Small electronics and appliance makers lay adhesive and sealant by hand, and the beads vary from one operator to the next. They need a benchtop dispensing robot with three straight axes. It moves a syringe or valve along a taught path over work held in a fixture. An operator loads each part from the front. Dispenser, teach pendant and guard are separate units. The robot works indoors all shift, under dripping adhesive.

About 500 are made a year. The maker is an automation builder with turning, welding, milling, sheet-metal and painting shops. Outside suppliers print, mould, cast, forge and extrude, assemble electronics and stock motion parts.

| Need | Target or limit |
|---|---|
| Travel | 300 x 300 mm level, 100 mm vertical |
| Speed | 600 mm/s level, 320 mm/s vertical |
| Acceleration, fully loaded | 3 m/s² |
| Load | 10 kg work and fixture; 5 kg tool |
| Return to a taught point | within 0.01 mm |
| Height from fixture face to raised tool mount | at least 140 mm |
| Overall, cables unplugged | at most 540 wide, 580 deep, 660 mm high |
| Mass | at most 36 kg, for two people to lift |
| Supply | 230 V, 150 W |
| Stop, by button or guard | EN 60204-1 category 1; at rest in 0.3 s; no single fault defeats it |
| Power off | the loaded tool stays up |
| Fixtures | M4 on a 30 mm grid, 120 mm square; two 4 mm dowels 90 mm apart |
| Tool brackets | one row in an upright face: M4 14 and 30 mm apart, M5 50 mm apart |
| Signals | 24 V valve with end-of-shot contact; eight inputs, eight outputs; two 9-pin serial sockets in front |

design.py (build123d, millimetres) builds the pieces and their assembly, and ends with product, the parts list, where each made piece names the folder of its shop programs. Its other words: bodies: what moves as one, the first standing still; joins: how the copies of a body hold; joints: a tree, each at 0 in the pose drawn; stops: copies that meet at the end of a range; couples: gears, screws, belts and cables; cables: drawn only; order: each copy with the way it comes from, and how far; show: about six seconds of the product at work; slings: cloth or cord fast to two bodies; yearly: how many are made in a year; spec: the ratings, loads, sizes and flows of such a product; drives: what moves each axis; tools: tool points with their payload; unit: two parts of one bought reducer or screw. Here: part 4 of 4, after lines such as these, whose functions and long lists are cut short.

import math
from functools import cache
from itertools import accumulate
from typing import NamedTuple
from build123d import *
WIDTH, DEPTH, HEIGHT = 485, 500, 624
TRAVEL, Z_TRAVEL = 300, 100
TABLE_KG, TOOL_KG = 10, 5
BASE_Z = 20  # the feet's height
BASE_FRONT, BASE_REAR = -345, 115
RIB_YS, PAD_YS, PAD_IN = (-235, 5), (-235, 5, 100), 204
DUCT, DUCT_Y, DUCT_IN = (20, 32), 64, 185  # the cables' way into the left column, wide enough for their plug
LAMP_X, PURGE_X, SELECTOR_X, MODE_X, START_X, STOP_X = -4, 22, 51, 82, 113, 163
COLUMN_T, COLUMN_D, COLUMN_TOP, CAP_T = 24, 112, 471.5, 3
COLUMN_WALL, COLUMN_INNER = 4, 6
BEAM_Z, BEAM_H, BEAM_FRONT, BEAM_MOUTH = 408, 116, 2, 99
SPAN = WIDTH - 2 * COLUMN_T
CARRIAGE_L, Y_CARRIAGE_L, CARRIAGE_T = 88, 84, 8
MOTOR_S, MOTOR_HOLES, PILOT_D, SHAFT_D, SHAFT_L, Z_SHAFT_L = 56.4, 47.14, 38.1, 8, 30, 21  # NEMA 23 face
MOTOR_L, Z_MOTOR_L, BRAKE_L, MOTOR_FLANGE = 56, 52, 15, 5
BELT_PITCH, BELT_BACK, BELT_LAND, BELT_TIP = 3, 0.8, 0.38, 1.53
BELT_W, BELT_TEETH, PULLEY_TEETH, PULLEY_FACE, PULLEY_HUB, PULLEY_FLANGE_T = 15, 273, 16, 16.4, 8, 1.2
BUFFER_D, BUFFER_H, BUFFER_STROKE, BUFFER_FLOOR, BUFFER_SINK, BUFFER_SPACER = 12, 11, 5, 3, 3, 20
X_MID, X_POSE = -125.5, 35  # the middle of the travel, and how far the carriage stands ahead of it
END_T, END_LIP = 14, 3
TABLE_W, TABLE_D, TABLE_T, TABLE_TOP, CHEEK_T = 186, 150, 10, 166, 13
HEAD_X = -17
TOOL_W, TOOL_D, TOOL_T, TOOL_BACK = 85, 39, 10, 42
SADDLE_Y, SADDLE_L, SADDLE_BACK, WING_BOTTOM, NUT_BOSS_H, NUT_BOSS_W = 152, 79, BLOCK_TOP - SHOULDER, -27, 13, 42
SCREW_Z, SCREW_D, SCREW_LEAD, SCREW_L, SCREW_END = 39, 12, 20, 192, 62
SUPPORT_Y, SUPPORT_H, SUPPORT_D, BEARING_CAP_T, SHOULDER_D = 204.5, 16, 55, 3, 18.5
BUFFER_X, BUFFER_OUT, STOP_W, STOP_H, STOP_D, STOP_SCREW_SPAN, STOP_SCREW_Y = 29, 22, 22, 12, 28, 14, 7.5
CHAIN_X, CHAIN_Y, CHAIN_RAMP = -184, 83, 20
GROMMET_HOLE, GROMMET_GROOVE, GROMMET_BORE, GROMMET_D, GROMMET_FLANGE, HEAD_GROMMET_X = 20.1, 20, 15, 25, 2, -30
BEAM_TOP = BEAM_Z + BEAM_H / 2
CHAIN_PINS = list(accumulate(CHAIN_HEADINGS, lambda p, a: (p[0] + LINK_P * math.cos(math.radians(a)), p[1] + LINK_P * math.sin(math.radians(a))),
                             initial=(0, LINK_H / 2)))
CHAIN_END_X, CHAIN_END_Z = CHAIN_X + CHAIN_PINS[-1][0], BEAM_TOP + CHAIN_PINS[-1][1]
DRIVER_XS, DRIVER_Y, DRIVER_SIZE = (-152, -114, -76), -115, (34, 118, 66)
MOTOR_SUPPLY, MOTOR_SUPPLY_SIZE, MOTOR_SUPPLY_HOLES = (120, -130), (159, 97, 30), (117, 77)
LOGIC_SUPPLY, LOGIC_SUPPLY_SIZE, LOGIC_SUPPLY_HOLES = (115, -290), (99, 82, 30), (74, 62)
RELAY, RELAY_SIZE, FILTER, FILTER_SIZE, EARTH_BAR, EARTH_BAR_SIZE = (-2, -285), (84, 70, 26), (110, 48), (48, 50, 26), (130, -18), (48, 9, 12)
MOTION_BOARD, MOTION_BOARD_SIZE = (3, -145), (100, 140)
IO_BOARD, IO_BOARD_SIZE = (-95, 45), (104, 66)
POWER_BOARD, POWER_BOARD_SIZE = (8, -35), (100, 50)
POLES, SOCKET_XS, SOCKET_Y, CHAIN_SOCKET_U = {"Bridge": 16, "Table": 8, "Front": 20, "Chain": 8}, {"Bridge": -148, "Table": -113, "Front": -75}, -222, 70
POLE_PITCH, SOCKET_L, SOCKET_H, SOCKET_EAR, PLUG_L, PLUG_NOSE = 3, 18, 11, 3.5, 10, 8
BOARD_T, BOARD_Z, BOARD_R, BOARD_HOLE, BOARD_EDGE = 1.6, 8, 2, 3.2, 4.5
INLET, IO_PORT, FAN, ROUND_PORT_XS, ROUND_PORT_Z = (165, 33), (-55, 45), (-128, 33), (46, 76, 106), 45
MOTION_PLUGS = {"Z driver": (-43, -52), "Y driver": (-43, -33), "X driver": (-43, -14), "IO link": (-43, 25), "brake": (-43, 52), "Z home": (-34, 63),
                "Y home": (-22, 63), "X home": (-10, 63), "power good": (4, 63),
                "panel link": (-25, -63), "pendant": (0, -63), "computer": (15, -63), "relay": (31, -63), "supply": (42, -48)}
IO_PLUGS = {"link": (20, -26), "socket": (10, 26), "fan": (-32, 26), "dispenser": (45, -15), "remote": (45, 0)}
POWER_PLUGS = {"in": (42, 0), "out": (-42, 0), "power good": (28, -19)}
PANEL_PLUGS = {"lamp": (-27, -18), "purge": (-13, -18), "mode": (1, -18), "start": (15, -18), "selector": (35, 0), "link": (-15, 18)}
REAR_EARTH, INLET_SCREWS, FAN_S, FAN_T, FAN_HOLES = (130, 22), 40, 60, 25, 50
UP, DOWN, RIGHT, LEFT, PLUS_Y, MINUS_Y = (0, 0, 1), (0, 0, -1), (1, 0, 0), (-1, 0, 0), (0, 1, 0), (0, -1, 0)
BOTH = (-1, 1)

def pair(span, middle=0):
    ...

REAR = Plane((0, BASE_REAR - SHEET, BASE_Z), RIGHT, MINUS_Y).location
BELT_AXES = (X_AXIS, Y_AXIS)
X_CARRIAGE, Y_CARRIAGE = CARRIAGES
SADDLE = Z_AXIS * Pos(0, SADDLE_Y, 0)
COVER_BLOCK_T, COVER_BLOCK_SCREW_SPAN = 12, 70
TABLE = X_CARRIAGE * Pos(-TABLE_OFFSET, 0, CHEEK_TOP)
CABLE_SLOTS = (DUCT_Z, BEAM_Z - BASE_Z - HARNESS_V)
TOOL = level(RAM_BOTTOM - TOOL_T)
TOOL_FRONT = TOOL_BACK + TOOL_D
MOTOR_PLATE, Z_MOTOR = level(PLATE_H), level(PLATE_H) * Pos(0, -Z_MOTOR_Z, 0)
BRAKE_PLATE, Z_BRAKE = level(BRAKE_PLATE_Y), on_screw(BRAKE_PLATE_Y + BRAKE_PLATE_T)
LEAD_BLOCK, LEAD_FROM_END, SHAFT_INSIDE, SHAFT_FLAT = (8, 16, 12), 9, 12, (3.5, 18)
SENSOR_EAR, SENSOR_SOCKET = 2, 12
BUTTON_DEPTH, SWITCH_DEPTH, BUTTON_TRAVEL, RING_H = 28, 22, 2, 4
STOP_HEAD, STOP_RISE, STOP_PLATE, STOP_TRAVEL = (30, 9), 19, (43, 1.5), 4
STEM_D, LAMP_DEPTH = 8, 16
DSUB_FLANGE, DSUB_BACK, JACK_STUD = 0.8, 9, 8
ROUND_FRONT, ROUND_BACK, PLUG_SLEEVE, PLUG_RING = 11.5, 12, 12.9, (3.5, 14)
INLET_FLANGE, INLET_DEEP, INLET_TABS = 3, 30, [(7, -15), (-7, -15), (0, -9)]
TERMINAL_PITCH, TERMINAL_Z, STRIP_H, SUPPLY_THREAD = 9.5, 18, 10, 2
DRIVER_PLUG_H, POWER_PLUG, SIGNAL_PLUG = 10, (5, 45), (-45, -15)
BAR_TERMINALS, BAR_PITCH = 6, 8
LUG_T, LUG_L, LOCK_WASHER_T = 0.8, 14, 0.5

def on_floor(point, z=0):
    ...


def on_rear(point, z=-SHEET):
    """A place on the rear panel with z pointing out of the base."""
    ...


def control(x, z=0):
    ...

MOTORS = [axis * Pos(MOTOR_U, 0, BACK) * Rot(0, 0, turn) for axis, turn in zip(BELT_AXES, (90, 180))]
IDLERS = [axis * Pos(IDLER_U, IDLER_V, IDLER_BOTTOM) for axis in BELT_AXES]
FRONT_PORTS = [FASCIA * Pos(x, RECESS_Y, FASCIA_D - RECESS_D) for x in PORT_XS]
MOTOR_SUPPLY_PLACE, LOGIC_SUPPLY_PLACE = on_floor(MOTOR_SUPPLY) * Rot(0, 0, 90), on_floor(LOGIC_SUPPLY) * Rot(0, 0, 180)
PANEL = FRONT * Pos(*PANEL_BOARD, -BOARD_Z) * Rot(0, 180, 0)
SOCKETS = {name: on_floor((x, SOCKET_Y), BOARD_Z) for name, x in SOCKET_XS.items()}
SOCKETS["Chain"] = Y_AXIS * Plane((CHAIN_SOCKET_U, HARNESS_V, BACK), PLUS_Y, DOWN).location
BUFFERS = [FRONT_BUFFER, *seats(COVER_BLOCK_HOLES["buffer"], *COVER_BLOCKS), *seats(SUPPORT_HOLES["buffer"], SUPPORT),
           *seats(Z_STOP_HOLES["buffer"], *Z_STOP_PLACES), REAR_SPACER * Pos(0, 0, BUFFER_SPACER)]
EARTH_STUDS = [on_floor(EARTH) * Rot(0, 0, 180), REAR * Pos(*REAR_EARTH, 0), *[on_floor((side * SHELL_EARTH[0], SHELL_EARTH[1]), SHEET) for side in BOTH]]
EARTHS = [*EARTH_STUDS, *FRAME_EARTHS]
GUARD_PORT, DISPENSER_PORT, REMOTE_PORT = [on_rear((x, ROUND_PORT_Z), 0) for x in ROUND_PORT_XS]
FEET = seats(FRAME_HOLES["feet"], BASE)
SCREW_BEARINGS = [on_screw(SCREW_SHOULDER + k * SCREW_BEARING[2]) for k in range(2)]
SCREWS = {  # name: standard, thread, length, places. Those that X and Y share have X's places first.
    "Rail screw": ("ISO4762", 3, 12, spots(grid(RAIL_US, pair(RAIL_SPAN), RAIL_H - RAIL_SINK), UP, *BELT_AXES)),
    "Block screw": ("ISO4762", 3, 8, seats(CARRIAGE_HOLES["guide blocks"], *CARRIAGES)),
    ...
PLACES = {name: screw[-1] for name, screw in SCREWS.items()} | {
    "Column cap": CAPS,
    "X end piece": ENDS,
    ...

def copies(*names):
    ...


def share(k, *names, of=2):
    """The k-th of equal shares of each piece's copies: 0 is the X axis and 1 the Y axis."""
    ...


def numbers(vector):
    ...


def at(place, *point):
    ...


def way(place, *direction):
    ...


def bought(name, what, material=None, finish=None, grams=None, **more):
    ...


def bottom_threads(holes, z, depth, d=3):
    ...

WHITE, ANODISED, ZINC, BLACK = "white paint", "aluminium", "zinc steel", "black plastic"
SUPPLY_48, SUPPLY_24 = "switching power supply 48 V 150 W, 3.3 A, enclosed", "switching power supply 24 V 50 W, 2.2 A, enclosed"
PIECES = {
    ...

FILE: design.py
    **bought("Mains filter", "mains filter 250 V 4 A, potted in a plastic case, covered terminals", "PBT", BLACK, 70),
    **bought("Fan", "axial fan 60 x 60 x 25, 24 V 2 W, 38 m3/h", "PBT", BLACK, 64),
    **bought("Motor supply", SUPPLY_48, "aluminium", "aluminium", 480, threads=bottom_threads(MOTOR_SUPPLY_HOLES, 0, SUPPLY_THREAD)),
    **bought("Control supply", SUPPLY_24, "aluminium", "aluminium", 230, threads=bottom_threads(LOGIC_SUPPLY_HOLES, 0, SUPPLY_THREAD)),
    **bought("Motor supply terminals", SUPPLY_48, "pa66", BLACK),
    **bought("Control supply terminals", SUPPLY_24, "pa66", BLACK),
    **bought("Stop relay", "two-channel safety relay module, 24 V 2.5 W, cross-fault detection, monitored reset, 1 instant and 2 contacts delayed 0.5 s, "
             "6 A 60 V DC, flange mount", "PBT", "yellow plastic", 190),
    **bought("Driver", "three-phase stepper driver 20-74 V DC, 5.8 A peak, step and direction inputs, ready output that opens on any fault or open phase",
             "aluminium", "black paint", 280),
    **bought("Earth bar", "earth bar, brass, 6 screw terminals for 4 mm2", "brass", "brass", 45),
    **{name: piece for harness, poles in POLES.items() for half in ("socket", "plug") for name, piece in bought(
        f"{harness} {half}", f"keyed wire-to-wire {half}, latching, {poles} poles, pitch 3, 5 A", "pa66", BLACK).items()},
    **{name: {"bought": "STUD M4x12"} for name in ("Earth stud", "Unit stud")},
    **bought("Earth lug", "ring terminal M4, 1.5 mm2", "copper", "tin"),
    **bought("Earth lock washer", "toothed lock washer DIN 6798 A4.3", "spring steel", ZINC),
    **bought("Standoff", "STANDOFF M3x10"),
    **{name: {"bought": "CLINCH M3"} for name in ("Tray clinch nut", "Bracket clinch nut")},
    **{name: {"bought": "CLINCH M4"} for name in ("Shell clinch nut", "Hatch clinch nut", "Rear clinch nut")},
    **{name: {"bought": "ISO4032 M3"} for name in ("Inlet nut", "Jack post nut")},
    **bought("Earth nut", "ISO4032 M4"),
    **{name: {"bought": "ISO10511 M4"} for name in ("Fan nut", "Unit nut")},
    **{f"{name} dowel": {"bought": "ISO2338 4x12"} for name in ("Table", "Tool")},
    **{f"{name} dowel": {"bought": "ISO2338 4x10"} for name in ("Head", "Ram", "Bed", "Column", "Beam")},
    **{name: {"bought": f"{standard} {'M' * (standard != 'TAPPING')}{d}x{length}"} for name, (standard, d, length, _) in SCREWS.items()},
}

ON_CARRIAGE = ("Guide block", "Block screw", "Belt clamp", "Clamp screw", "Clamp plate", "Clamp plate screw")
BODIES = {
    "frame": ["Base frame-1"],
    "table": [*share(0, *ON_CARRIAGE), *copies("X carriage", "Table", "Table screw", "Table dowel")],
    "head": [*share(1, *ON_CARRIAGE), "Home sensor-3", *copies("Buffer")[3:6], *copies("Buffer screw")[3:], *share(1, "Chain screw", "Grommet"), *copies(
        "Y carriage", "Head dowel", "Head screw", "Back plate", "Z rail", "Z rail screw", "Z sensor screw", "Z stop", "Z stop screw", "Screw support",
        "Support screw", "Screw bearing outer ring", "Bearing cap", "Bearing cap screw", "Motor plate", "Motor plate screw", "Z motor", "Z motor screw",
        "Brake post", "Brake plate", "Brake plate screw", "Z brake", "Brake screw",
        "Z belt", "Hood", "Hood top", "Hood cheek", "Hood screw", "Hood floor", "Hood floor screw", "Head cover", "Chain bracket",
        "Bracket clinch nut", "Bracket screw")],
    "ram": copies("Saddle", "Z guide block", "Z block screw", "Z flag", "Z flag screw", "Ball nut", "Ball nut screw", "Ram", "Ram screw", "Tool plate",
                  "Tool plate screw", "Tool dowel", "Ram dowel"),
    **{f"{axis} rotor": share(k, "Motor shaft", "Pulley", "Set screw") for k, axis in enumerate("XY")},
    **{f"{axis} idler": share(k, "Idler", "Idler bearing outer ring") for k, axis in enumerate("XY")},
    "Z rotor": ["Z motor shaft-1", "Z pulley-1", *share(0, "Z set screw")],
    "Z screw": [*copies("Ball screw", "Screw bearing inner ring", "Lock nut", "Z screw pulley", "Brake hub", "Brake set screw"), *share(1, "Z set screw")],
    "start": ["Start button cap-1"],
    "purge": ["Purge button cap-1"],
    "stop": ["Emergency stop head-1"],
}


def joined(how, piece, *names):
    return [[copy, piece, how] for copy in copies(*names)]


JOINS = [
    *joined("weld", "Hood-1", "Hood top", "Hood cheek"),  # TIG
    ["Hood cheek-1", "Hood top-1", "weld"],
    ["Warning label-1", "Fascia-1", "glue"],
    *joined("snap", "Fascia-1", "Program selector", "Mode switch"),
    *[[plug, column, "snap"] for k, column in enumerate(copies("Left column", "Right column")) for plug in share(k, "Hole plug")],
    *[[grommet, sheet, "snap"] for grommet, sheet in zip(copies("Grommet"), copies("Chain tray", "Head cover"))],
    *[[f"{harness} plug-1", f"{harness} socket-1", "snap"] for harness in POLES],
    *[[nut, shell, "press"] for k, shell in enumerate(copies("Left shell", "Right shell")) for nut in share(k, "Shell clinch nut")],
    *joined("press", "Rear panel-1", "Rear clinch nut"),
    *joined("press", "Chain tray-1", "Tray clinch nut"),
    *joined("press", "Chain bracket-1", "Bracket clinch nut"),
    *joined("press", "Bottom panel-1", "Standoff", "Unit stud", "Hatch clinch nut"),
    *[[stud, panel, "press"] for stud, panel in zip(copies("Earth stud"), copies("Bottom panel", "Rear panel", "Left shell", "Right shell"))],
    *joined("press", "X carriage-1", "Table dowel"),
    *joined("press", "Y carriage-1", "Head dowel"),
    *joined("press", "Ram-1", "Tool dowel"),
    *joined("press", "Saddle-1", "Ram dowel"),
    *joined("press", "X bed-1", "Bed dowel"),
    *joined("press", "Base frame-1", "Column dowel"),
    *joined("press", "Beam-1", "Beam dowel"),
    *[[f"Idler shaft-{k + 1}", f"Tensioner-{k + 1}", "press"] for k in range(2)],
    *[[ring, f"Idler-{k + 1}", "glue"] for k in range(2) for ring in share(k, "Idler bearing outer ring")],
]


def joint(name, kind, on, moves, place, axis=UP, **more):
    return {"name": name, "type": kind, "on": on, "moves": moves, "at": at(place), "axis": way(place, *axis), **more}


def put(what, side, travel=40):
    return {"put": what if isinstance(what, list) else copies(what), "from": list(side), "travel": travel}


def first(*what):
    return {"put": list(what)}


def fit(what, travel=None):
    """Steps for screws, nuts, pins and plugs, each along its own axis."""
    by_way = {}
    for copy in what if isinstance(what, list) else copies(what):
        name, number = copy.rsplit("-", 1)
        by_way.setdefault(tuple(way(PLACES[name][int(number) - 1], *UP)), []).append(copy)
    return [put(same, side, travel or (SCREWS[name][2] + 3 if name in SCREWS else 12)) for side, same in by_way.items()]


def fit_buffer(n):
    return [*fit([f"Buffer-{n}"]), *fit([f"Buffer screw-{n}"] if n < len(BUFFERS) else "Spacer screw")]


def group(name, *steps):
    return {"group": name, "steps": list(steps)}


def earthing(n):
    return [put([f"Earth stud-{n}"], way(EARTHS[n - 1], *DOWN), 14), *[step for name in ("lug", "lock washer", "nut") for step in fit([f"Earth {name}-{n}"])]]


def bonding(*screws):
    """The lugs under these earth screws of the base frame."""
    return [step for name, before in (("lug", len(EARTH_STUDS)), ("lock washer", len(EARTH_STUDS)), ("screw", 0))
            for step in fit([f"Earth {name}-{before + n}" for n in screws])]


def belt_axis_steps(k, bed, dowels):
    """The X bed or the beam with all that runs in it."""
    axis, place, n = "XY"[k], BELT_AXES[k], k + 1
    along, front, back, side = [way(place, *d) for d in (RIGHT, UP, DOWN, MINUS_Y)]
    rings = [[f"Idler bearing {ring} ring-{2 * k + i}" for ring in ("inner", "outer")] for i in (1, 2)]
    return [
        group(f"{axis} idler", first(f"Idler-{n}"), put(rings[0], front, 20), put([f"Idler spacer-{n}"], front, 15), put(rings[1], front, 8)),
        group(f"{axis} tensioner", first(f"Tensioner-{n}"), put([f"Idler shaft-{n}"], back, 36), put([f"@{axis} idler"], front, 25),
              put([f"Idler clip-{n}"], way(place, *LEFT), 12)),
        group(f"{axis} motor", first(f"Motor-{n}", f"Motor shaft-{n}"), put([f"Pulley-{n}"], front, 30), *fit(share(k, "Set screw"))),
        group(f"{axis} belt", first(f"Belt clamp-{n}"), put([f"Belt-{n}"], back, 20), put([f"Clamp plate-{n}"], side, 10), *fit(share(k, "Clamp plate screw"))),
        group(f"{axis} axis", first(bed), *fit(dowels), put(share(k, "Rail"), front), *fit(share(k, "Rail screw")),
              put([f"@{axis} motor"], back), *fit(share(k, "Motor screw")), put([f"Home sensor-{n}"], back, 15), *fit(share(k, "Sensor screw")),
              put([f"Tension anchor-{n}"], back, 10), *fit(share(k, "Anchor screw")), put([f"@{axis} tensioner"], back, 30), *fit(share(k, "Lock screw")),
              put([f"@{axis} belt"], front, 35),  # closed in its clamp, it drops slack over both wheels while the tensioner is slid in
              *fit(share(k, "Tension screw")), put(share(k, "Guide block"), along, 270))]


OUT_OF_SLOPE, INTO_SLOPE = way(control(0), *UP), way(control(0), *DOWN)

# Screws in the axes and the head, set screws among them, go in with medium threadlocker.
# Clinch nuts, studs and standoffs are pressed into the bare sheet, before its coat; the order puts them into the finished piece
ORDER = [
    *belt_axis_steps(0, "X bed-1", "Bed dowel"),
    *belt_axis_steps(1, "Beam-1", "Beam dowel"),
    group("front frame", first("Front frame-1"), *fit("Board post", 8), put("Panel board", PLUS_Y, 10), *fit("Panel board screw")),
    group("fascia", first("Fascia-1"), put("Stop collar", OUT_OF_SLOPE, 10),
          *[put(copies(*unit), OUT_OF_SLOPE, 35) for unit in (
              ("Emergency stop", "Emergency stop head"), ("Start button", "Start button cap"), ("Purge button", "Purge button cap"),
              ("Mode switch", "Mode switch rocker"), ("Program selector", "Power lamp"))],
          put(copies("Button nut", "Power lamp nut"), INTO_SLOPE, 30), put("Serial socket", MINUS_Y, 15), *fit(copies("Jack post")[:4]),
          *fit(copies("Jack post nut")[:4]), put("Warning label", MINUS_Y, 5)),
    group("rear panel", first("Rear panel-1"), *fit("Rear clinch nut", 4), *earthing(2), put(copies("Mains inlet", "IO socket"), PLUS_Y, 35),
          put(copies("Fan", "Guard socket", "Dispenser socket", "Remote socket"), MINUS_Y, 15),
          *fit("Inlet screw"), *fit("Fan screw"), *fit(copies("Jack post")[4:]), *fit([*copies("Inlet nut", "Fan nut"), *copies("Jack post nut")[4:]]),
          *fit("Round socket nut")),
    *[group(name.lower(), first(f"{name}-1"), *fit(share(k, "Shell clinch nut"), 4), *earthing(k + 3)) for k, name in enumerate(("Left shell", "Right shell"))],
    group("chassis", first("Bottom panel-1"), put(copies("Standoff", "Unit stud"), DOWN, 14), *fit("Hatch clinch nut", 4), *earthing(1),
          put(copies("Driver", "Motor supply", "Motor supply terminals", "Control supply", "Control supply terminals", "Stop relay", "Mains filter",
                     "Earth bar"), UP, 20), *fit("Supply screw"), *fit("Unit nut", 8),
          put(copies("Motion board", "IO board", "Power board", *[f"{name} socket" for name in SOCKET_XS]), UP, 20), *fit("Board screw"),
          put(["@rear panel"], UP, 20), *fit("Rear lip screw")),
    group("X carriage", first("X carriage-1"), *fit("Table dowel")),
    group("Y carriage", first("Y carriage-1"), *fit("Head dowel")),
    group("front end", first("X end piece-1"), *fit_buffer(1)),
    group("rear end", first("X end piece-2"), put("Buffer spacer", MINUS_Y, 8), *fit_buffer(len(BUFFERS))),
    *[group(f"cover block {n}", first(f"Cover block-{n}"), *fit_buffer(n + 1)) for n in (1, 2)],
    *[group(f"Z stop {n}", first(f"Z stop-{n}"), *fit_buffer(n + 4)) for n in (1, 2)],
    # A grommet is pinched oval and worked into its hole; the order pushes it straight in
    group("chain tray", first("Chain tray-1"), *fit("Tray clinch nut", 4), *fit(["Grommet-1"], 6)),
    group("head cover", first("Head cover-1"), *fit(["Grommet-2"], 6)),
    group("chain bracket", first("Chain bracket-1"), *fit("Bracket clinch nut", 4)),
    group("saddle", first("Saddle-1"), *fit("Ram dowel"), put("Z flag", LEFT, 5), *fit("Z flag screw")),
    group("screw support", first("Screw support-1"), *fit_buffer(4)),
    group("Z motor", first("Z motor-1", "Z motor shaft-1"), put("Z pulley", UP, 25), *fit(share(0, "Z set screw")), put("Motor plate", UP, 30),
          *fit("Z motor screw"), {"put": ["Z belt-1"], "in_place": "wound"}),  # the belt is hung slack round this one pulley
    group("Z brake", first("Brake plate-1"), put("Z brake", UP, 10), *fit("Brake screw")),
    group("Z axis", first("Back plate-1"), put("Z rail", MINUS_Y, 15), *fit("Z rail screw"), put("Z guide block", DOWN, 200),
          put(["Home sensor-3"], MINUS_Y, 15), *fit("Z sensor screw"),
          put(["@saddle"], MINUS_Y, 20), *fit("Z block screw"), put(copies("Ball screw", "Ball nut"), UP, 145), *fit("Ball nut screw"),
          put(["@screw support"], UP, 72), *fit("Support screw"),
          *[put([f"Screw bearing {ring} ring-{n}" for ring in ("inner", "outer")], UP, 65) for n in (1, 2)], put("Bearing cap", UP, 52),
          *fit("Bearing cap screw"), put("Lock nut", UP, 52),
          put("Z screw pulley", UP, 42), *fit(share(1, "Z set screw")),
          put(["@Z motor"], UP, 75), *fit("Motor plate screw"),  # the belt comes down over the screw's pulley, which has no flanges
          *fit("Brake post", 8), put("Brake hub", UP, 15), *fit("Brake set screw"), put(["@Z brake"], UP, 25), *fit("Brake plate screw"),
          put("Hood floor", DOWN, 5), *fit("Hood floor screw")),
    group("ram", first("Ram-1"), *fit("Tool dowel"), put("Tool plate", DOWN, 10), *fit("Tool plate screw")),
    group("hood", first("Hood-1"), put("Hood cheek", LEFT, 5), put("Hood top", UP, 5)),
    first("Base frame-1"), *fit("Column dowel"),
    put(["@front frame"], MINUS_Y), *fit("Front frame screw"), put(["@fascia"], MINUS_Y), *fit("Fascia screw"), put(["@X axis"], UP, 90), *fit("Bed screw"),
    # The bridge's harness lies in the left column as it goes on; the beam goes onto that column's holes, and the right column closes the bridge
    put("Left column", LEFT), *fit(share(0, "Column screw"), 45), put(["@Y axis"], RIGHT), *fit(share(0, "Beam screw"), 45),
    put("Right column", RIGHT), *fit(share(1, "Column screw", "Beam screw"), 45), *fit("Hole plug", 8), put("Column cap", UP, 10), *fit("Column cap screw"),
    put(["@left shell"], UP, 130), put(["@right shell"], UP, 130), *bonding(2, 3),
    put(["@X carriage"], UP), *fit(share(0, "Block screw", "Clamp screw"), 15), put(["@front end"], UP), put(["@rear end"], UP), *fit("End piece screw"),
    put("X cover", UP), *fit("X cover screw"), put("Table", UP, 15), *fit("Table screw"),
    put(["@Y carriage"], MINUS_Y), *fit(share(1, "Block screw", "Clamp screw"), 15), put(["@cover block 1"], MINUS_Y), put(["@cover block 2"], MINUS_Y),
    *fit("Cover block screw"), put("Y cover", MINUS_Y), *fit("Y cover screw"),
    put("Chain socket", PLUS_Y, 10), *fit("Chain socket screw"), put("Chain plug", RIGHT, 12),
    *fit("Tray post", 8), put(["@chain tray"], PLUS_Y, 70), *fit("Tray screw"),
    put(["@Z axis"], MINUS_Y), *fit("Head screw"), put(["@Z stop 1"], MINUS_Y), put(["@Z stop 2"], MINUS_Y), *fit("Z stop screw"),
    put(["@ram"], MINUS_Y), *fit("Ram screw"),
    put(["@head cover"], PLUS_Y, 80), put(["@chain bracket"], PLUS_Y), *fit("Bracket screw"), put("Cable chain", PLUS_Y, 45), *fit("Chain screw"),
    put(["@hood"], MINUS_Y, 160), *fit("Hood screw"),
    put(["@chassis"], DOWN, 110), *fit("Bottom panel screw"), *fit("Rear panel screw"),
    *bonding(1), put(copies(*[f"{name} plug" for name in SOCKET_XS]), MINUS_Y, 12), put("Hatch", DOWN, 10), *fit("Hatch screw"),
    *[put([f"Foot-{n}", f"Foot stud-{n}"], DOWN, 20) for n in range(1, len(FEET) + 1)],
    put(copies("Shorting plug", "Shorting plug ring"), PLUS_Y, 15),
]

LOW, HIGH, RISER_Y = 44, 112, -26  # cables pass under the frame's ribs or over the drivers and the frame's wall, and rise between them
WALL_X, HATCH_DROP_Y, EARTH_RUN = -186, -285, BASE_Z + EARTH_BAR_SIZE[2] / 2


def cable(d, finish, *corners, on_head=0):
    """Straight runs between corners, with bends of over three diameters. The last on_head corners move with the head."""
    points, through = [Vector(corner) for corner in corners], []
    runs = [(b - a).normalized() for a, b in zip(points, points[1:])]
    for n, point in enumerate(points):
        body = "head" if n >= len(points) - on_head else "frame"
        before, after = runs[max(n - 1, 0)], runs[min(n, len(runs) - 1)]
        reach = 3.3 * d * math.tan(math.radians(before.get_angle(after)) / 2)
        ends = [(point - before * reach, before), (point + after * reach, after)] if reach > 1.5 else [(point, (before + after).normalized())]
        through += [[body, numbers(place), numbers(run)] for place, run in ends]
    return {"d": d, "finish": finish, "through": through}


def twin(*corners, d=1.3):
    """A red and a black lead side by side."""
    return [cable(d, colour, *[(x + side * d, y + side * d / 2, z) for x, y, z in corners]) for side, colour in zip(BOTH, (RED, BLACK))]


def plug(board, plugs, name, height=LOW):
    """From a plug of a board on the bottom panel straight up to that height."""
    x, y, z = at(on_floor(board), *plugs[name], BOARD_Z + BOARD_T)
    return (x, y, z), (x, y, height)


def motion_plug(name, height=LOW):
    return plug(MOTION_BOARD, MOTION_PLUGS, name, height)


def panel_plug(name, reach):
    return [at(PANEL, *PANEL_PLUGS[name], z) for z in (BOARD_T, reach)]


def harness_socket(name, lane, reach):
    """From the back of a harness socket straight out."""
    return [at(SOCKETS[name], lane, SOCKET_L + y, SOCKET_H / 2) for y in (0, reach)]


def harness_plug(name, lane, reach):
    return [at(SOCKETS[name], lane, -PLUG_L - y, SOCKET_H / 2) for y in (0, reach)]


def bar_terminal(k, side, reach):
    """From one of the earth bar's bores toward the front (-1) or the rear (1)."""
    return [at(on_floor(EARTH_BAR), (k - (BAR_TERMINALS - 1) / 2) * BAR_PITCH, side * y, EARTH_BAR_SIZE[2] / 2) for y in (EARTH_BAR_SIZE[1] / 2, reach)]


def relay_terminal(x, height):
    """From the stop relay's rear terminals under the frame's rib, and up to that height."""
    return (x, RELAY[1] + RELAY_SIZE[1] / 2 - 3, LOW), (x, RIB_YS[0] + 11, LOW), (x, RIB_YS[0] + 30, height)


def terminal(supply, size, k, out=0):
    """A supply's screw terminals, from -2 to 2: L, N, earth, minus, plus."""
    return at(supply, size[0] / 2 - 7 + out, k * TERMINAL_PITCH, TERMINAL_Z + 1)


def motor_terminal(k, out=0):
    return terminal(MOTOR_SUPPLY_PLACE, MOTOR_SUPPLY_SIZE, k, out)


def control_terminal(k, out=0):
    return terminal(LOGIC_SUPPLY_PLACE, LOGIC_SUPPLY_SIZE, k, out)


def over_the_wall(name, lane, x):
    """From a plug behind the hatch back along the top of the frame's left wall."""
    start, (drop, y, z) = harness_plug(name, lane, SOCKET_Y - PLUG_L - HATCH_DROP_Y)
    return start, (drop, y, z), (drop, y, HIGH), (x, RIB_YS[0] - 10, HIGH), (x, RISER_Y - 36, HIGH)

def up_the_column(lane):
    """From the bridge's plug under the frame's rib, through the column's pad and up its middle chamber; lane is the place in the row of five."""
    x, y, chamber = lane - 158, DUCT_Y + lane, -SPAN / 2 - COLUMN_T + COLUMN_WALL + 4.5
    z, top = [BASE_Z + slot for slot in CABLE_SLOTS]
    return (*over_the_wall("Bridge", lane, WALL_X + lane), (x, RISER_Y, HIGH), (x, RISER_Y, LOW), (x, 24, LOW), (x, y, z), (chamber, y, z), (chamber, y, top),
            (-124, y, top))


def through_the_chain(lane, lead=11):
    """From the chain's plug in a loop that lets the tray come off, and through the grommet."""
    start, turn = harness_plug("Chain", -lane, 30)
    y, z = CHAIN_Y + lane, BEAM_Z + 14
    pins = [(CHAIN_X + x, y, BEAM_TOP + z) for x, z in CHAIN_PINS]
    return start, turn, (turn[0], y, z), (CHAIN_X - lead, y, z), (CHAIN_X - lead, y, pins[0][2]), *pins[1:-1]


def to_driver(name, lane, x):
    """From a harness socket up over a driver and into its power plug."""
    start, (riser, y, z) = harness_socket(name, lane, 18)
    into = DRIVER_Y + POWER_PLUG[1] - 6
    return start, (riser, y, z), (riser, y, HIGH), (x, into, HIGH), (x, into, DRIVER_TOP)


def to_motion_board(name, lane, board_plug, height):
    """From a harness socket up, past the drivers and over the motion board."""
    start, (x, y, z) = harness_socket(name, lane, 10)
    return start, (x, y, z), (x, y, height), (-48, y, height), *reversed(motion_plug(board_plug, height))


def to_front_plug(lane, height):
    start, (x, y, z) = harness_plug("Front", lane, 58)
    return (x, y, height), (x, y, z), start


def behind_control(x, depth):
    return at(control(x, -depth)), at(control(x, -BUTTON_DEPTH - 12))


def motor_lead(motor, length, x=0, y=0, z=0):
    return at(motor, x - (MOTOR_S + LEAD_BLOCK[0]) / 2, y, z + LEAD_FROM_END - length)


Z_DRIVER, Y_DRIVER, X_DRIVER = DRIVER_XS
DRIVER_TOP, FILTER_ROW = BASE_Z + DRIVER_SIZE[2] + DRIVER_PLUG_H, FILTER_SIZE[1] / 2 - 3
DRIVER_SIDE = DRIVER_TOP - DRIVER_PLUG_H / 2
TABS = [at(on_rear(INLET), *tab, -INLET_DEEP) for tab in INLET_TABS]
LUG, REAR_LUG, *SHELL_LUGS, FRAME_LUG, LEFT_BOND, RIGHT_BOND = [[at(place, 0, LUG_L + y, 2) for y in (0, 10)] for place in EARTHS]
X_SENSOR, Y_SENSOR, Z_SENSOR_BACK = [at(place, 0, 0, -SENSOR_SOCKET) for place in PLACES["Home sensor"]]
X_LEAD, Y_LEAD = motor_lead(MOTORS[0], MOTOR_L, y=-LEAD_BLOCK[1] / 2), motor_lead(MOTORS[1], MOTOR_L, x=-LEAD_BLOCK[0] / 2)
Z_LEAD, BRAKE_LEAD = motor_lead(Z_MOTOR, Z_MOTOR_L, z=LEAD_BLOCK[2] / 2), at(Z_BRAKE, -(MOTOR_S + LEAD_BLOCK[0]) / 2, 6, BRAKE_L / 2)
GUARD, DISPENSER, REMOTE = [at(socket, 0, 0, -ROUND_BACK) for socket in (GUARD_PORT, DISPENSER_PORT, REMOTE_PORT)]
BESIDE_MOTOR, UPPER_RUN = HEAD_X + HEAD_GROMMET_X - 4.5, len(CHAIN_PINS) - 19
LANES = {"Z motor": -6.4, "brake": -2.7, "Z home": 0, "Y home": 2.7, "Y motor": 6.4}
CHAIN_LANES = {"Z motor": -3.8, "brake": 0, "Z home": 3}
POWER_IN, POWER_OUT = [{k: [(x, y + 4 * k - 6, z) for x, y, z in plug(POWER_BOARD, POWER_PLUGS, name, height)] for k in (1, 2)}
                       for name, height in (("in", 68), ("out", DRIVER_SIDE))]
GREY, RED, EARTH_WIRE = "grey plastic", "red plastic", "green-yellow plastic"

# Mains, 100-240 V 150 W: inlet with T3.15A fuse and two-pole switch > filter > both supplies.
# Earth: inlet > earth bar, one conductor a terminal > bottom panel, rear panel, both supplies and base frame; base frame > each half of the shell.
# 48 V 3.3 A, motor supply > a delayed contact of the stop relay > power board > X, Y and Z drivers (5.8 A peak) > motors (3.5 A a phase), by 3 x 0.5 mm2 cables.
# The power board charges the drivers through 22 ohm (2.2 A at the contact) and then bridges it. Behind its diode, 2200 uF and the drivers' own 1400 uF
# take up the 4 J of both loaded axes braking (67 V at the most, for drivers of 74 V), and keep the motors' torque for 0.1 s when the 48 V fail.
# A loaded ram braked on its way down adds up to 2.2 J: from 69 V on, a comparator on the power board puts a braking resistor of 47 ohm, 10 W across
# these capacitors. The boards are drawn without their components.
# 24 V 2.2 A, control supply > motion board (2 A fuse) > stop relay (0.1 A), and by the link cables to the I/O board (fan, 0.1 A; twelve inputs
# through optocouplers, on the common ground) and the panel board (three lamps; start, purge, mode and the program selector).
# 5 V 1 A and 3.3 V are made on the motion board: processor, the drivers' step inputs, three home sensors (15 mA each), the pendant.
# Each driver takes step, direction and enable and gives its ready signal, and each home sensor gives its signal, by a cable of its own to the motion board.
# Stop circuit: two channels of the stop relay, each through one NC contact of the emergency stop and one pair of the guard socket (the guard, or the
# shorting plug). Only the start button's second contact resets it. Its instant contact cuts the eight outputs (0.1 A each) and the dispenser's valve
# (0.2 A), which share a 1.2 A limiter, and tells the processor, which brakes the axes in 0.2 s and closes the Z brake. After 0.5 s the delayed contacts
# cut the 48 V and the brake's 24 V in any case. A diode ahead of the limiter keeps the outputs' side from holding up the processor's stop signal.
# Z brake, 24 V 0.17 A: a gate on the motion board opens it only while the processor asks, the 48 V are good and all three drivers are ready.
# The processor asks only while the ram moves.
# The dispenser's socket has 24 V, the valve's switched return, and the end-of-shot input, which is a contact to that 24 V.
# There are no encoders: the steppers run open loop from their home sensors.
# The chassis (bottom and rear panel with all their units) meets the robot at three keyed plugs and one earth screw behind the hatch.
# At the boards, the pendant's lead has a five-pole plug and the mode switch's a three-pole one, too wide for the 24 V sockets of stop relay and lamp
# The chain's cables run from a plug behind the beam to the sockets in the head, tied to the combs of the end links; those in the base are tied to the frame.
# Each front control's bundle of up to ten wires is drawn as two leads, and the ribbon to the 37-pin socket as one
CABLES = [
    # On the chassis
    *[wire for k, colour in enumerate(("brown plastic", "blue plastic")) for x, z in [(FILTER[0] + 12 - 16 * k, BASE_Z + FILTER_SIZE[2] - 2)] for wire in (
        cable(2, colour, TABS[k], (TABS[k][0], 76.7 + 1.6 * k, TABS[k][2]), (x, 76.7 + 1.6 * k, z), (x, FILTER[1] + FILTER_ROW, z)),
        cable(2, colour, (x, FILTER[1] - FILTER_ROW, z), (x, -10, z), motor_terminal(k - 2, 22), motor_terminal(k - 2)))],
    *[cable(2, colour, (x, y, z), (x, y, 57 - k), (lane, -100, 57 - k), (lane, -160, z), (lane, control_terminal(k)[1], z), control_terminal(k))
      for k, colour in ((-2, "brown plastic"), (-1, "blue plastic")) for (x, y, z), lane in [(motor_terminal(k, -3), 59 - 2.5 * k)]],
    cable(2, EARTH_WIRE, TABS[2], (TABS[2][0], 68, TABS[2][2]), (146, 24, 40), *reversed(bar_terminal(4, 1, 18))),
    cable(2, EARTH_WIRE, *bar_terminal(5, 1, 18), *reversed(LUG)),
    cable(2, EARTH_WIRE, *bar_terminal(3, 1, 18), (REAR_LUG[1][0], 20, REAR_LUG[1][2]), *reversed(REAR_LUG)),
    cable(2, EARTH_WIRE, *bar_terminal(2, -1, 10), motor_terminal(0, 16), motor_terminal(0)),
    cable(2, EARTH_WIRE, *bar_terminal(1, -1, 22), (68, -40, EARTH_RUN), (68, -200, EARTH_RUN), (68, -222, 39), (59, -240, 39), (59, control_terminal(0)[1], 39),
          control_terminal(0)),
    cable(2, EARTH_WIRE, *bar_terminal(0, -1, 14), (64, -32, EARTH_RUN), (64, -222, EARTH_RUN), (-50, -222, EARTH_RUN), (-50, FRAME_LUG[0][1], EARTH_RUN),
          (-50, *FRAME_LUG[0][1:]), FRAME_LUG[0]),
    cable(2.5, RED, motor_terminal(2), (*motor_terminal(2)[:2], 64), (24, -170, 64), *reversed(relay_terminal(24, 64))),
    cable(2.5, RED, *relay_terminal(18, 68), *reversed(POWER_IN[1])),
    cable(2.5, BLACK, motor_terminal(1), (*motor_terminal(1)[:2], 68), *reversed(POWER_IN[2])),
    *[wire for k, colour in ((1, BLACK), (2, RED)) for y in [DRIVER_Y + 2 + 6 * k] for wire in (
        cable(2.5, colour, *POWER_OUT[k], (4 * k - 50, y, DRIVER_SIDE), (X_DRIVER + 5, y, DRIVER_SIDE)),
        *[cable(2.5, colour, (a - 5, y, DRIVER_SIDE), (b + 5, y, DRIVER_SIDE)) for a, b in ((X_DRIVER, Y_DRIVER), (Y_DRIVER, Z_DRIVER))])],
    cable(2.5, GREY, *plug(POWER_BOARD, POWER_PLUGS, "power good", LOW + 4), *reversed(motion_plug("power good", LOW + 4))),
    *[cable(2, colour, control_terminal(k), control_terminal(k, 32 - 4 * k), (above[0] + 4 * k - 4, -225, 39), above, start)
      for k, colour in ((1, BLACK), (2, RED)) for start, above in [[(x, y + 4 * k - 6, z) for x, y, z in motion_plug("supply", 39 + 3 * k)]]],
    *[cable(3, GREY, *motion_plug(f"{axis} driver", z), (-56, DRIVER_Y - 63, z), (x, DRIVER_Y - 63, z), (x, DRIVER_Y - 63, DRIVER_SIDE),
            (x, DRIVER_Y + SIGNAL_PLUG[0], DRIVER_SIDE)) for axis, x, z in zip("ZYX", DRIVER_XS, (46, 52, 58))],
    *[cable(4.5, BLACK, *to_driver(name, lane, x))
      for name, lane, x in (("Bridge", LANES["Z motor"], Z_DRIVER), ("Bridge", LANES["Y motor"], Y_DRIVER), ("Table", 3, X_DRIVER))],
    *[cable(2.5, GREY, *to_motion_board(name, lane, lead, z)) for name, lane, lead, z in (
        ("Bridge", LANES["brake"], "brake", 75), ("Bridge", LANES["Z home"], "Z home", 72), ("Bridge", LANES["Y home"], "Y home", 69), ("Table", -3, "X home", 66))],
    *[cable(3, GREY, *to_motion_board("Front", lane, lead, z)) for lane, lead, z in ((-9, "computer", 61), (-4, "pendant", 57.5), (1, "panel link", 54))],
    cable(3, GREY, *harness_socket("Front", 12, 11), (-50, -193, LOW), (-50, -238, LOW), (-28, -238, LOW), relay_terminal(-28, LOW)[0]),
    cable(3, GREY, *relay_terminal(motion_plug("relay")[0][0], LOW)[:1], *reversed(motion_plug("relay"))),
    cable(3, GREY, GUARD, (GUARD[0], 70, GUARD[2]), (68, 20, LOW), (68, -40, LOW), (68, -140, 33), (68, -236, 33), (8, -236, 33), relay_terminal(8, LOW)[0]),
    cable(4, GREY, *motion_plug("IO link", LOW + 2), (-50, -70, LOW + 3), (-50, -14, LOW + 3), *reversed(plug(IO_BOARD, IO_PLUGS, "link", LOW + 2))),
    cable(1, GREY, at(on_rear(IO_PORT), 0, 0, -DSUB_BACK), at(on_rear(IO_PORT), 0, 0, -22), *reversed(plug(IO_BOARD, IO_PLUGS, "socket", 55))),
    *twin(at(REAR, FAN[0] - 15, FAN[1] + 27, FAN_T), at(REAR, FAN[0] - 15, FAN[1] + 27, FAN_T + 7), *reversed(plug(IO_BOARD, IO_PLUGS, "fan", 60))),
    *[cable(3, GREY, socket, (socket[0], 88, socket[2]), (x, 78, 58), (x, y, 41), *reversed(plug(IO_BOARD, IO_PLUGS, name, 41)))
      for name, socket, x, y in (("dispenser", DISPENSER, 60, 30), ("remote", REMOTE, 72, 45))],
    # From the front controls to the panel board and the front plug
    *[wire for name, x, depth, reach, z, d in (
        ("lamp", LAMP_X, LAMP_DEPTH, 16, 76, 1.3), ("purge", PURGE_X, BUTTON_DEPTH, 20, 72, 2), ("selector", SELECTOR_X, SWITCH_DEPTH, 36, 82, 2),
        ("mode", MODE_X, SWITCH_DEPTH, 26, 68, 1.3), ("start", START_X, BUTTON_DEPTH, 30, 64, 2)) for start, out in [panel_plug(name, reach)]
      for wire in twin(*behind_control(x, depth), (x - 16, out[1], z), (-40, out[1], z), out, start, d=d)],
    cable(4, GREY, *panel_plug("link", 32), *to_front_plug(1, 66)),
    *[cable(3, GREY, *behind_control(x, BUTTON_DEPTH), (x - 20, y, 62), *to_front_plug(lane, 62)) for x, y, lane in ((STOP_X, -290, 12), (START_X, -297, 8))],
    *[cable(3, GREY, at(port, 0, 0, -DSUB_BACK), (at(port)[0], y, LOW), (50, y, LOW), (-20, y + 8, 54), *to_front_plug(lane, 54))
      for port, y, lane in zip(FRONT_PORTS, (-340, -336), (-4, -9))],
    *[cable(2, EARTH_WIRE, *lug, (*lug[1][:2], 101), (side * 165, lug[1][1], 101), (side * 165, lug[1][1] - 30, bond[0][2]), (side * 165, *bond[0][1:]), bond[0])
      for side, lug, bond in zip(BOTH, SHELL_LUGS, (LEFT_BOND, RIGHT_BOND))],
    # From the table's plug and the bridge's
    cable(4.5, BLACK, *over_the_wall("Table", 3, -168), (-120, RISER_Y + 10, HIGH), (-80, RISER_Y + 10, 84), (X_LEAD[0], RISER_Y + 10, 84),
          (X_LEAD[0], RISER_Y + 10, LOW), (X_LEAD[0], 16, LOW), (X_LEAD[0], 38, X_LEAD[2]), X_LEAD),
    cable(2.5, GREY, *over_the_wall("Table", -3, -173), (-120, X_SENSOR[1], HIGH), (-80, X_SENSOR[1], 76), (*X_SENSOR[:2], 76), X_SENSOR),
    cable(4.5, BLACK, *up_the_column(LANES["Y motor"]), (-80, *Y_LEAD[1:]), Y_LEAD),
    cable(2.5, GREY, *up_the_column(LANES["Y home"]), (-80, 92, BEAM_Z - 8), (Y_SENSOR[0] - 30, 92, BEAM_Z - 8), (Y_SENSOR[0], 80, Y_SENSOR[2]), Y_SENSOR),
    *[cable(d, colour, *up_the_column(LANES[lead]), *reversed(harness_socket("Chain", -CHAIN_LANES[lead], 12)))
      for lead, d, colour in (("Z motor", 4.5, BLACK), ("brake", 2.5, GREY), ("Z home", 2.5, GREY))],
    # From the chain's plug to the head
    cable(4.5, BLACK, *through_the_chain(CHAIN_LANES["Z motor"], lead=15), (Z_LEAD[0], CHAIN_Y + CHAIN_LANES["Z motor"], CHAIN_END_Z),
          (*Z_LEAD[:2], CHAIN_END_Z), Z_LEAD, on_head=UPPER_RUN + 3),
    *[cable(2.5, GREY, *through_the_chain(CHAIN_LANES[lead]), (x, CHAIN_Y + CHAIN_LANES[lead], CHAIN_END_Z + rise), (x, y, CHAIN_END_Z + rise),
            (end[0], y, end[2]), end, on_head=UPPER_RUN + 4)
      for lead, x, rise, y, end in (("brake", BESIDE_MOTOR + 3, 4.6, 17, BRAKE_LEAD), ("Z home", BESIDE_MOTOR, 3.5, 12, Z_SENSOR_BACK))],
]

X_RANGE, Y_RANGE = pair(TRAVEL, X_POSE), pair(TRAVEL, -HEAD_X)
DEGREES_PER_MM = 360 / (PULLEY_TEETH * BELT_PITCH)
X_REACH = CARRIAGE_L / 2 + BUFFER_H - BUFFER_SINK + END_T
X_STOPS = (X_POSE + X_REACH + BASE_FRONT - X_MID, X_POSE - X_REACH - BUFFER_SPACER + BASE_REAR - X_MID)
Y_STOPS = pair(SPAN - 2 * (COVER_BLOCK_T + BUFFER_H) - Y_CARRIAGE_L, -HEAD_X)
Z_STOPS = (STOP_H + BUFFER_H - SADDLE_Y - WING_BOTTOM, SUPPORT_Y - BUFFER_H - SADDLE_Y - SADDLE_L / 2)

product = {
    "name": "Benchtop dispensing robot, three axes, 300 x 300 x 100 mm",
    "yearly": 500,
    "pieces": PIECES,
    "bodies": BODIES,
    "joins": JOINS,
    "joints": [
        joint("X", "slide", "frame", "table", X_CARRIAGE, LEFT, range=X_RANGE),
        joint("Y", "slide", "frame", "head", Y_CARRIAGE, LEFT, range=Y_RANGE),
        joint("Z", "slide", "head", "ram", SADDLE, PLUS_Y, range=[-Z_TRAVEL, 0]),
        *[joint(f"{axis} rotor", "hinge", "frame", f"{axis} rotor", MOTORS[k]) for k, axis in enumerate("XY")],
        *[joint(f"{axis} idler", "hinge", "frame", f"{axis} idler", IDLERS[k]) for k, axis in enumerate("XY")],
        joint("Z screw", "hinge", "head", "Z screw", SCREW_BEARINGS[0]),
        joint("Z rotor", "hinge", "head", "Z rotor", Z_MOTOR),
        *[joint(name, "slide", "frame", name, control(x), DOWN, range=[0, travel])
          for name, x, travel in (("start", START_X, BUTTON_TRAVEL), ("purge", PURGE_X, BUTTON_TRAVEL), ("stop", STOP_X, STOP_TRAVEL))],
    ],
    "stops": [
        {"joint": name, "at": end, "between": [carriage, f"Buffer-{n}"]} for name, carriage, ends, buffers in (
            ("X", "X carriage-1", X_STOPS, (1, 7)), ("Y", "Y carriage-1", Y_STOPS, (2, 3)), ("Z", "Saddle-1", Z_STOPS, (6, 4)))
            for end, n in zip(ends, buffers)],
    "couples": [  # the belt clamps are no wheels: each rides on its belt's straight run, 48 mm for a turn of the pulley
        *[{"follows": f"{axis} rotor", "drive": axis, "ratio": -DEGREES_PER_MM, "between": [f"Pulley-{n}", f"Belt clamp-{n}"], "belt": f"Belt-{n}"}
          for n, axis in enumerate("XY", 1)],
        *[{"follows": f"{axis} idler", "drive": f"{axis} rotor", "between": [f"Idler-{n}", f"Pulley-{n}"], "belt": f"Belt-{n}"}
          for n, axis in enumerate("XY", 1)],
        {"follows": "Z screw", "drive": "Z", "ratio": -360 / SCREW_LEAD, "between": ["Ball screw-1", "Ball nut-1"], "unit": True},
        {"follows": "Z rotor", "drive": "Z screw", "between": ["Z pulley-1", "Z screw pulley-1"], "belt": "Z belt-1"},
    ],
    "drives": [  # rated: about half the motor's holding torque. Full load at 3 m/s2 asks about 50 N of X, 45 N of Y and 95 N of Z
        {"joint": "X", "by": ["Motor-1", "Motor shaft-1"], "rated": 65, "peak": 110, "speed": 600},
        {"joint": "Y", "by": ["Motor-2", "Motor shaft-2"], "rated": 65, "peak": 110, "speed": 600},
        {"joint": "Z", "by": ["Z motor-1", "Z motor shaft-1"], "rated": 120, "peak": 220, "speed": 320, "brake": True},
    ],
    "tools": [{"on": "Tool plate-1", "at": at(TOOL, 0, -TOOL_FRONT, TOOL_T / 2), "payload_kg": TOOL_KG},
              {"on": "Table-1", "at": at(TABLE, 0, 0, TABLE_T), "payload_kg": TABLE_KG}],
    "slings": [["Cable chain-1", "frame", "head"]],  # the chain's links are drawn as one piece that folds between its two fixed ends
    "cables": CABLES,
    "order": ORDER,
    "show": [
        {"move": {"start": BUTTON_TRAVEL}, "seconds": 0.2},
        {"move": {"start": 0, "X": -15, "Y": -50}, "seconds": 0.6},
        {"move": {"Z": -Z_TRAVEL}, "seconds": 0.6},
        {"move": {"Y": 84}, "seconds": 0.8},
        {"move": {"X": 85}, "seconds": 0.6},
        {"move": {"Y": -50}, "seconds": 0.8},
        {"move": {"X": -15}, "seconds": 0.6},
        {"move": {"Z": 0}, "seconds": 0.6},
        {"move": {"X": X_RANGE[0], "Y": Y_RANGE[1]}, "seconds": 1},
        {"move": {"X": 0, "Y": 0}, "seconds": 1},
    ],
    "spec": {"size": [WIDTH, DEPTH, HEIGHT], "grams": 32000, "volts": 230, "watts": 150,
             "loads": [{"on": "Table-1", "newtons": 10 * TABLE_KG}, {"on": "Tool plate-1", "newtons": 10 * TOOL_KG}]},
}
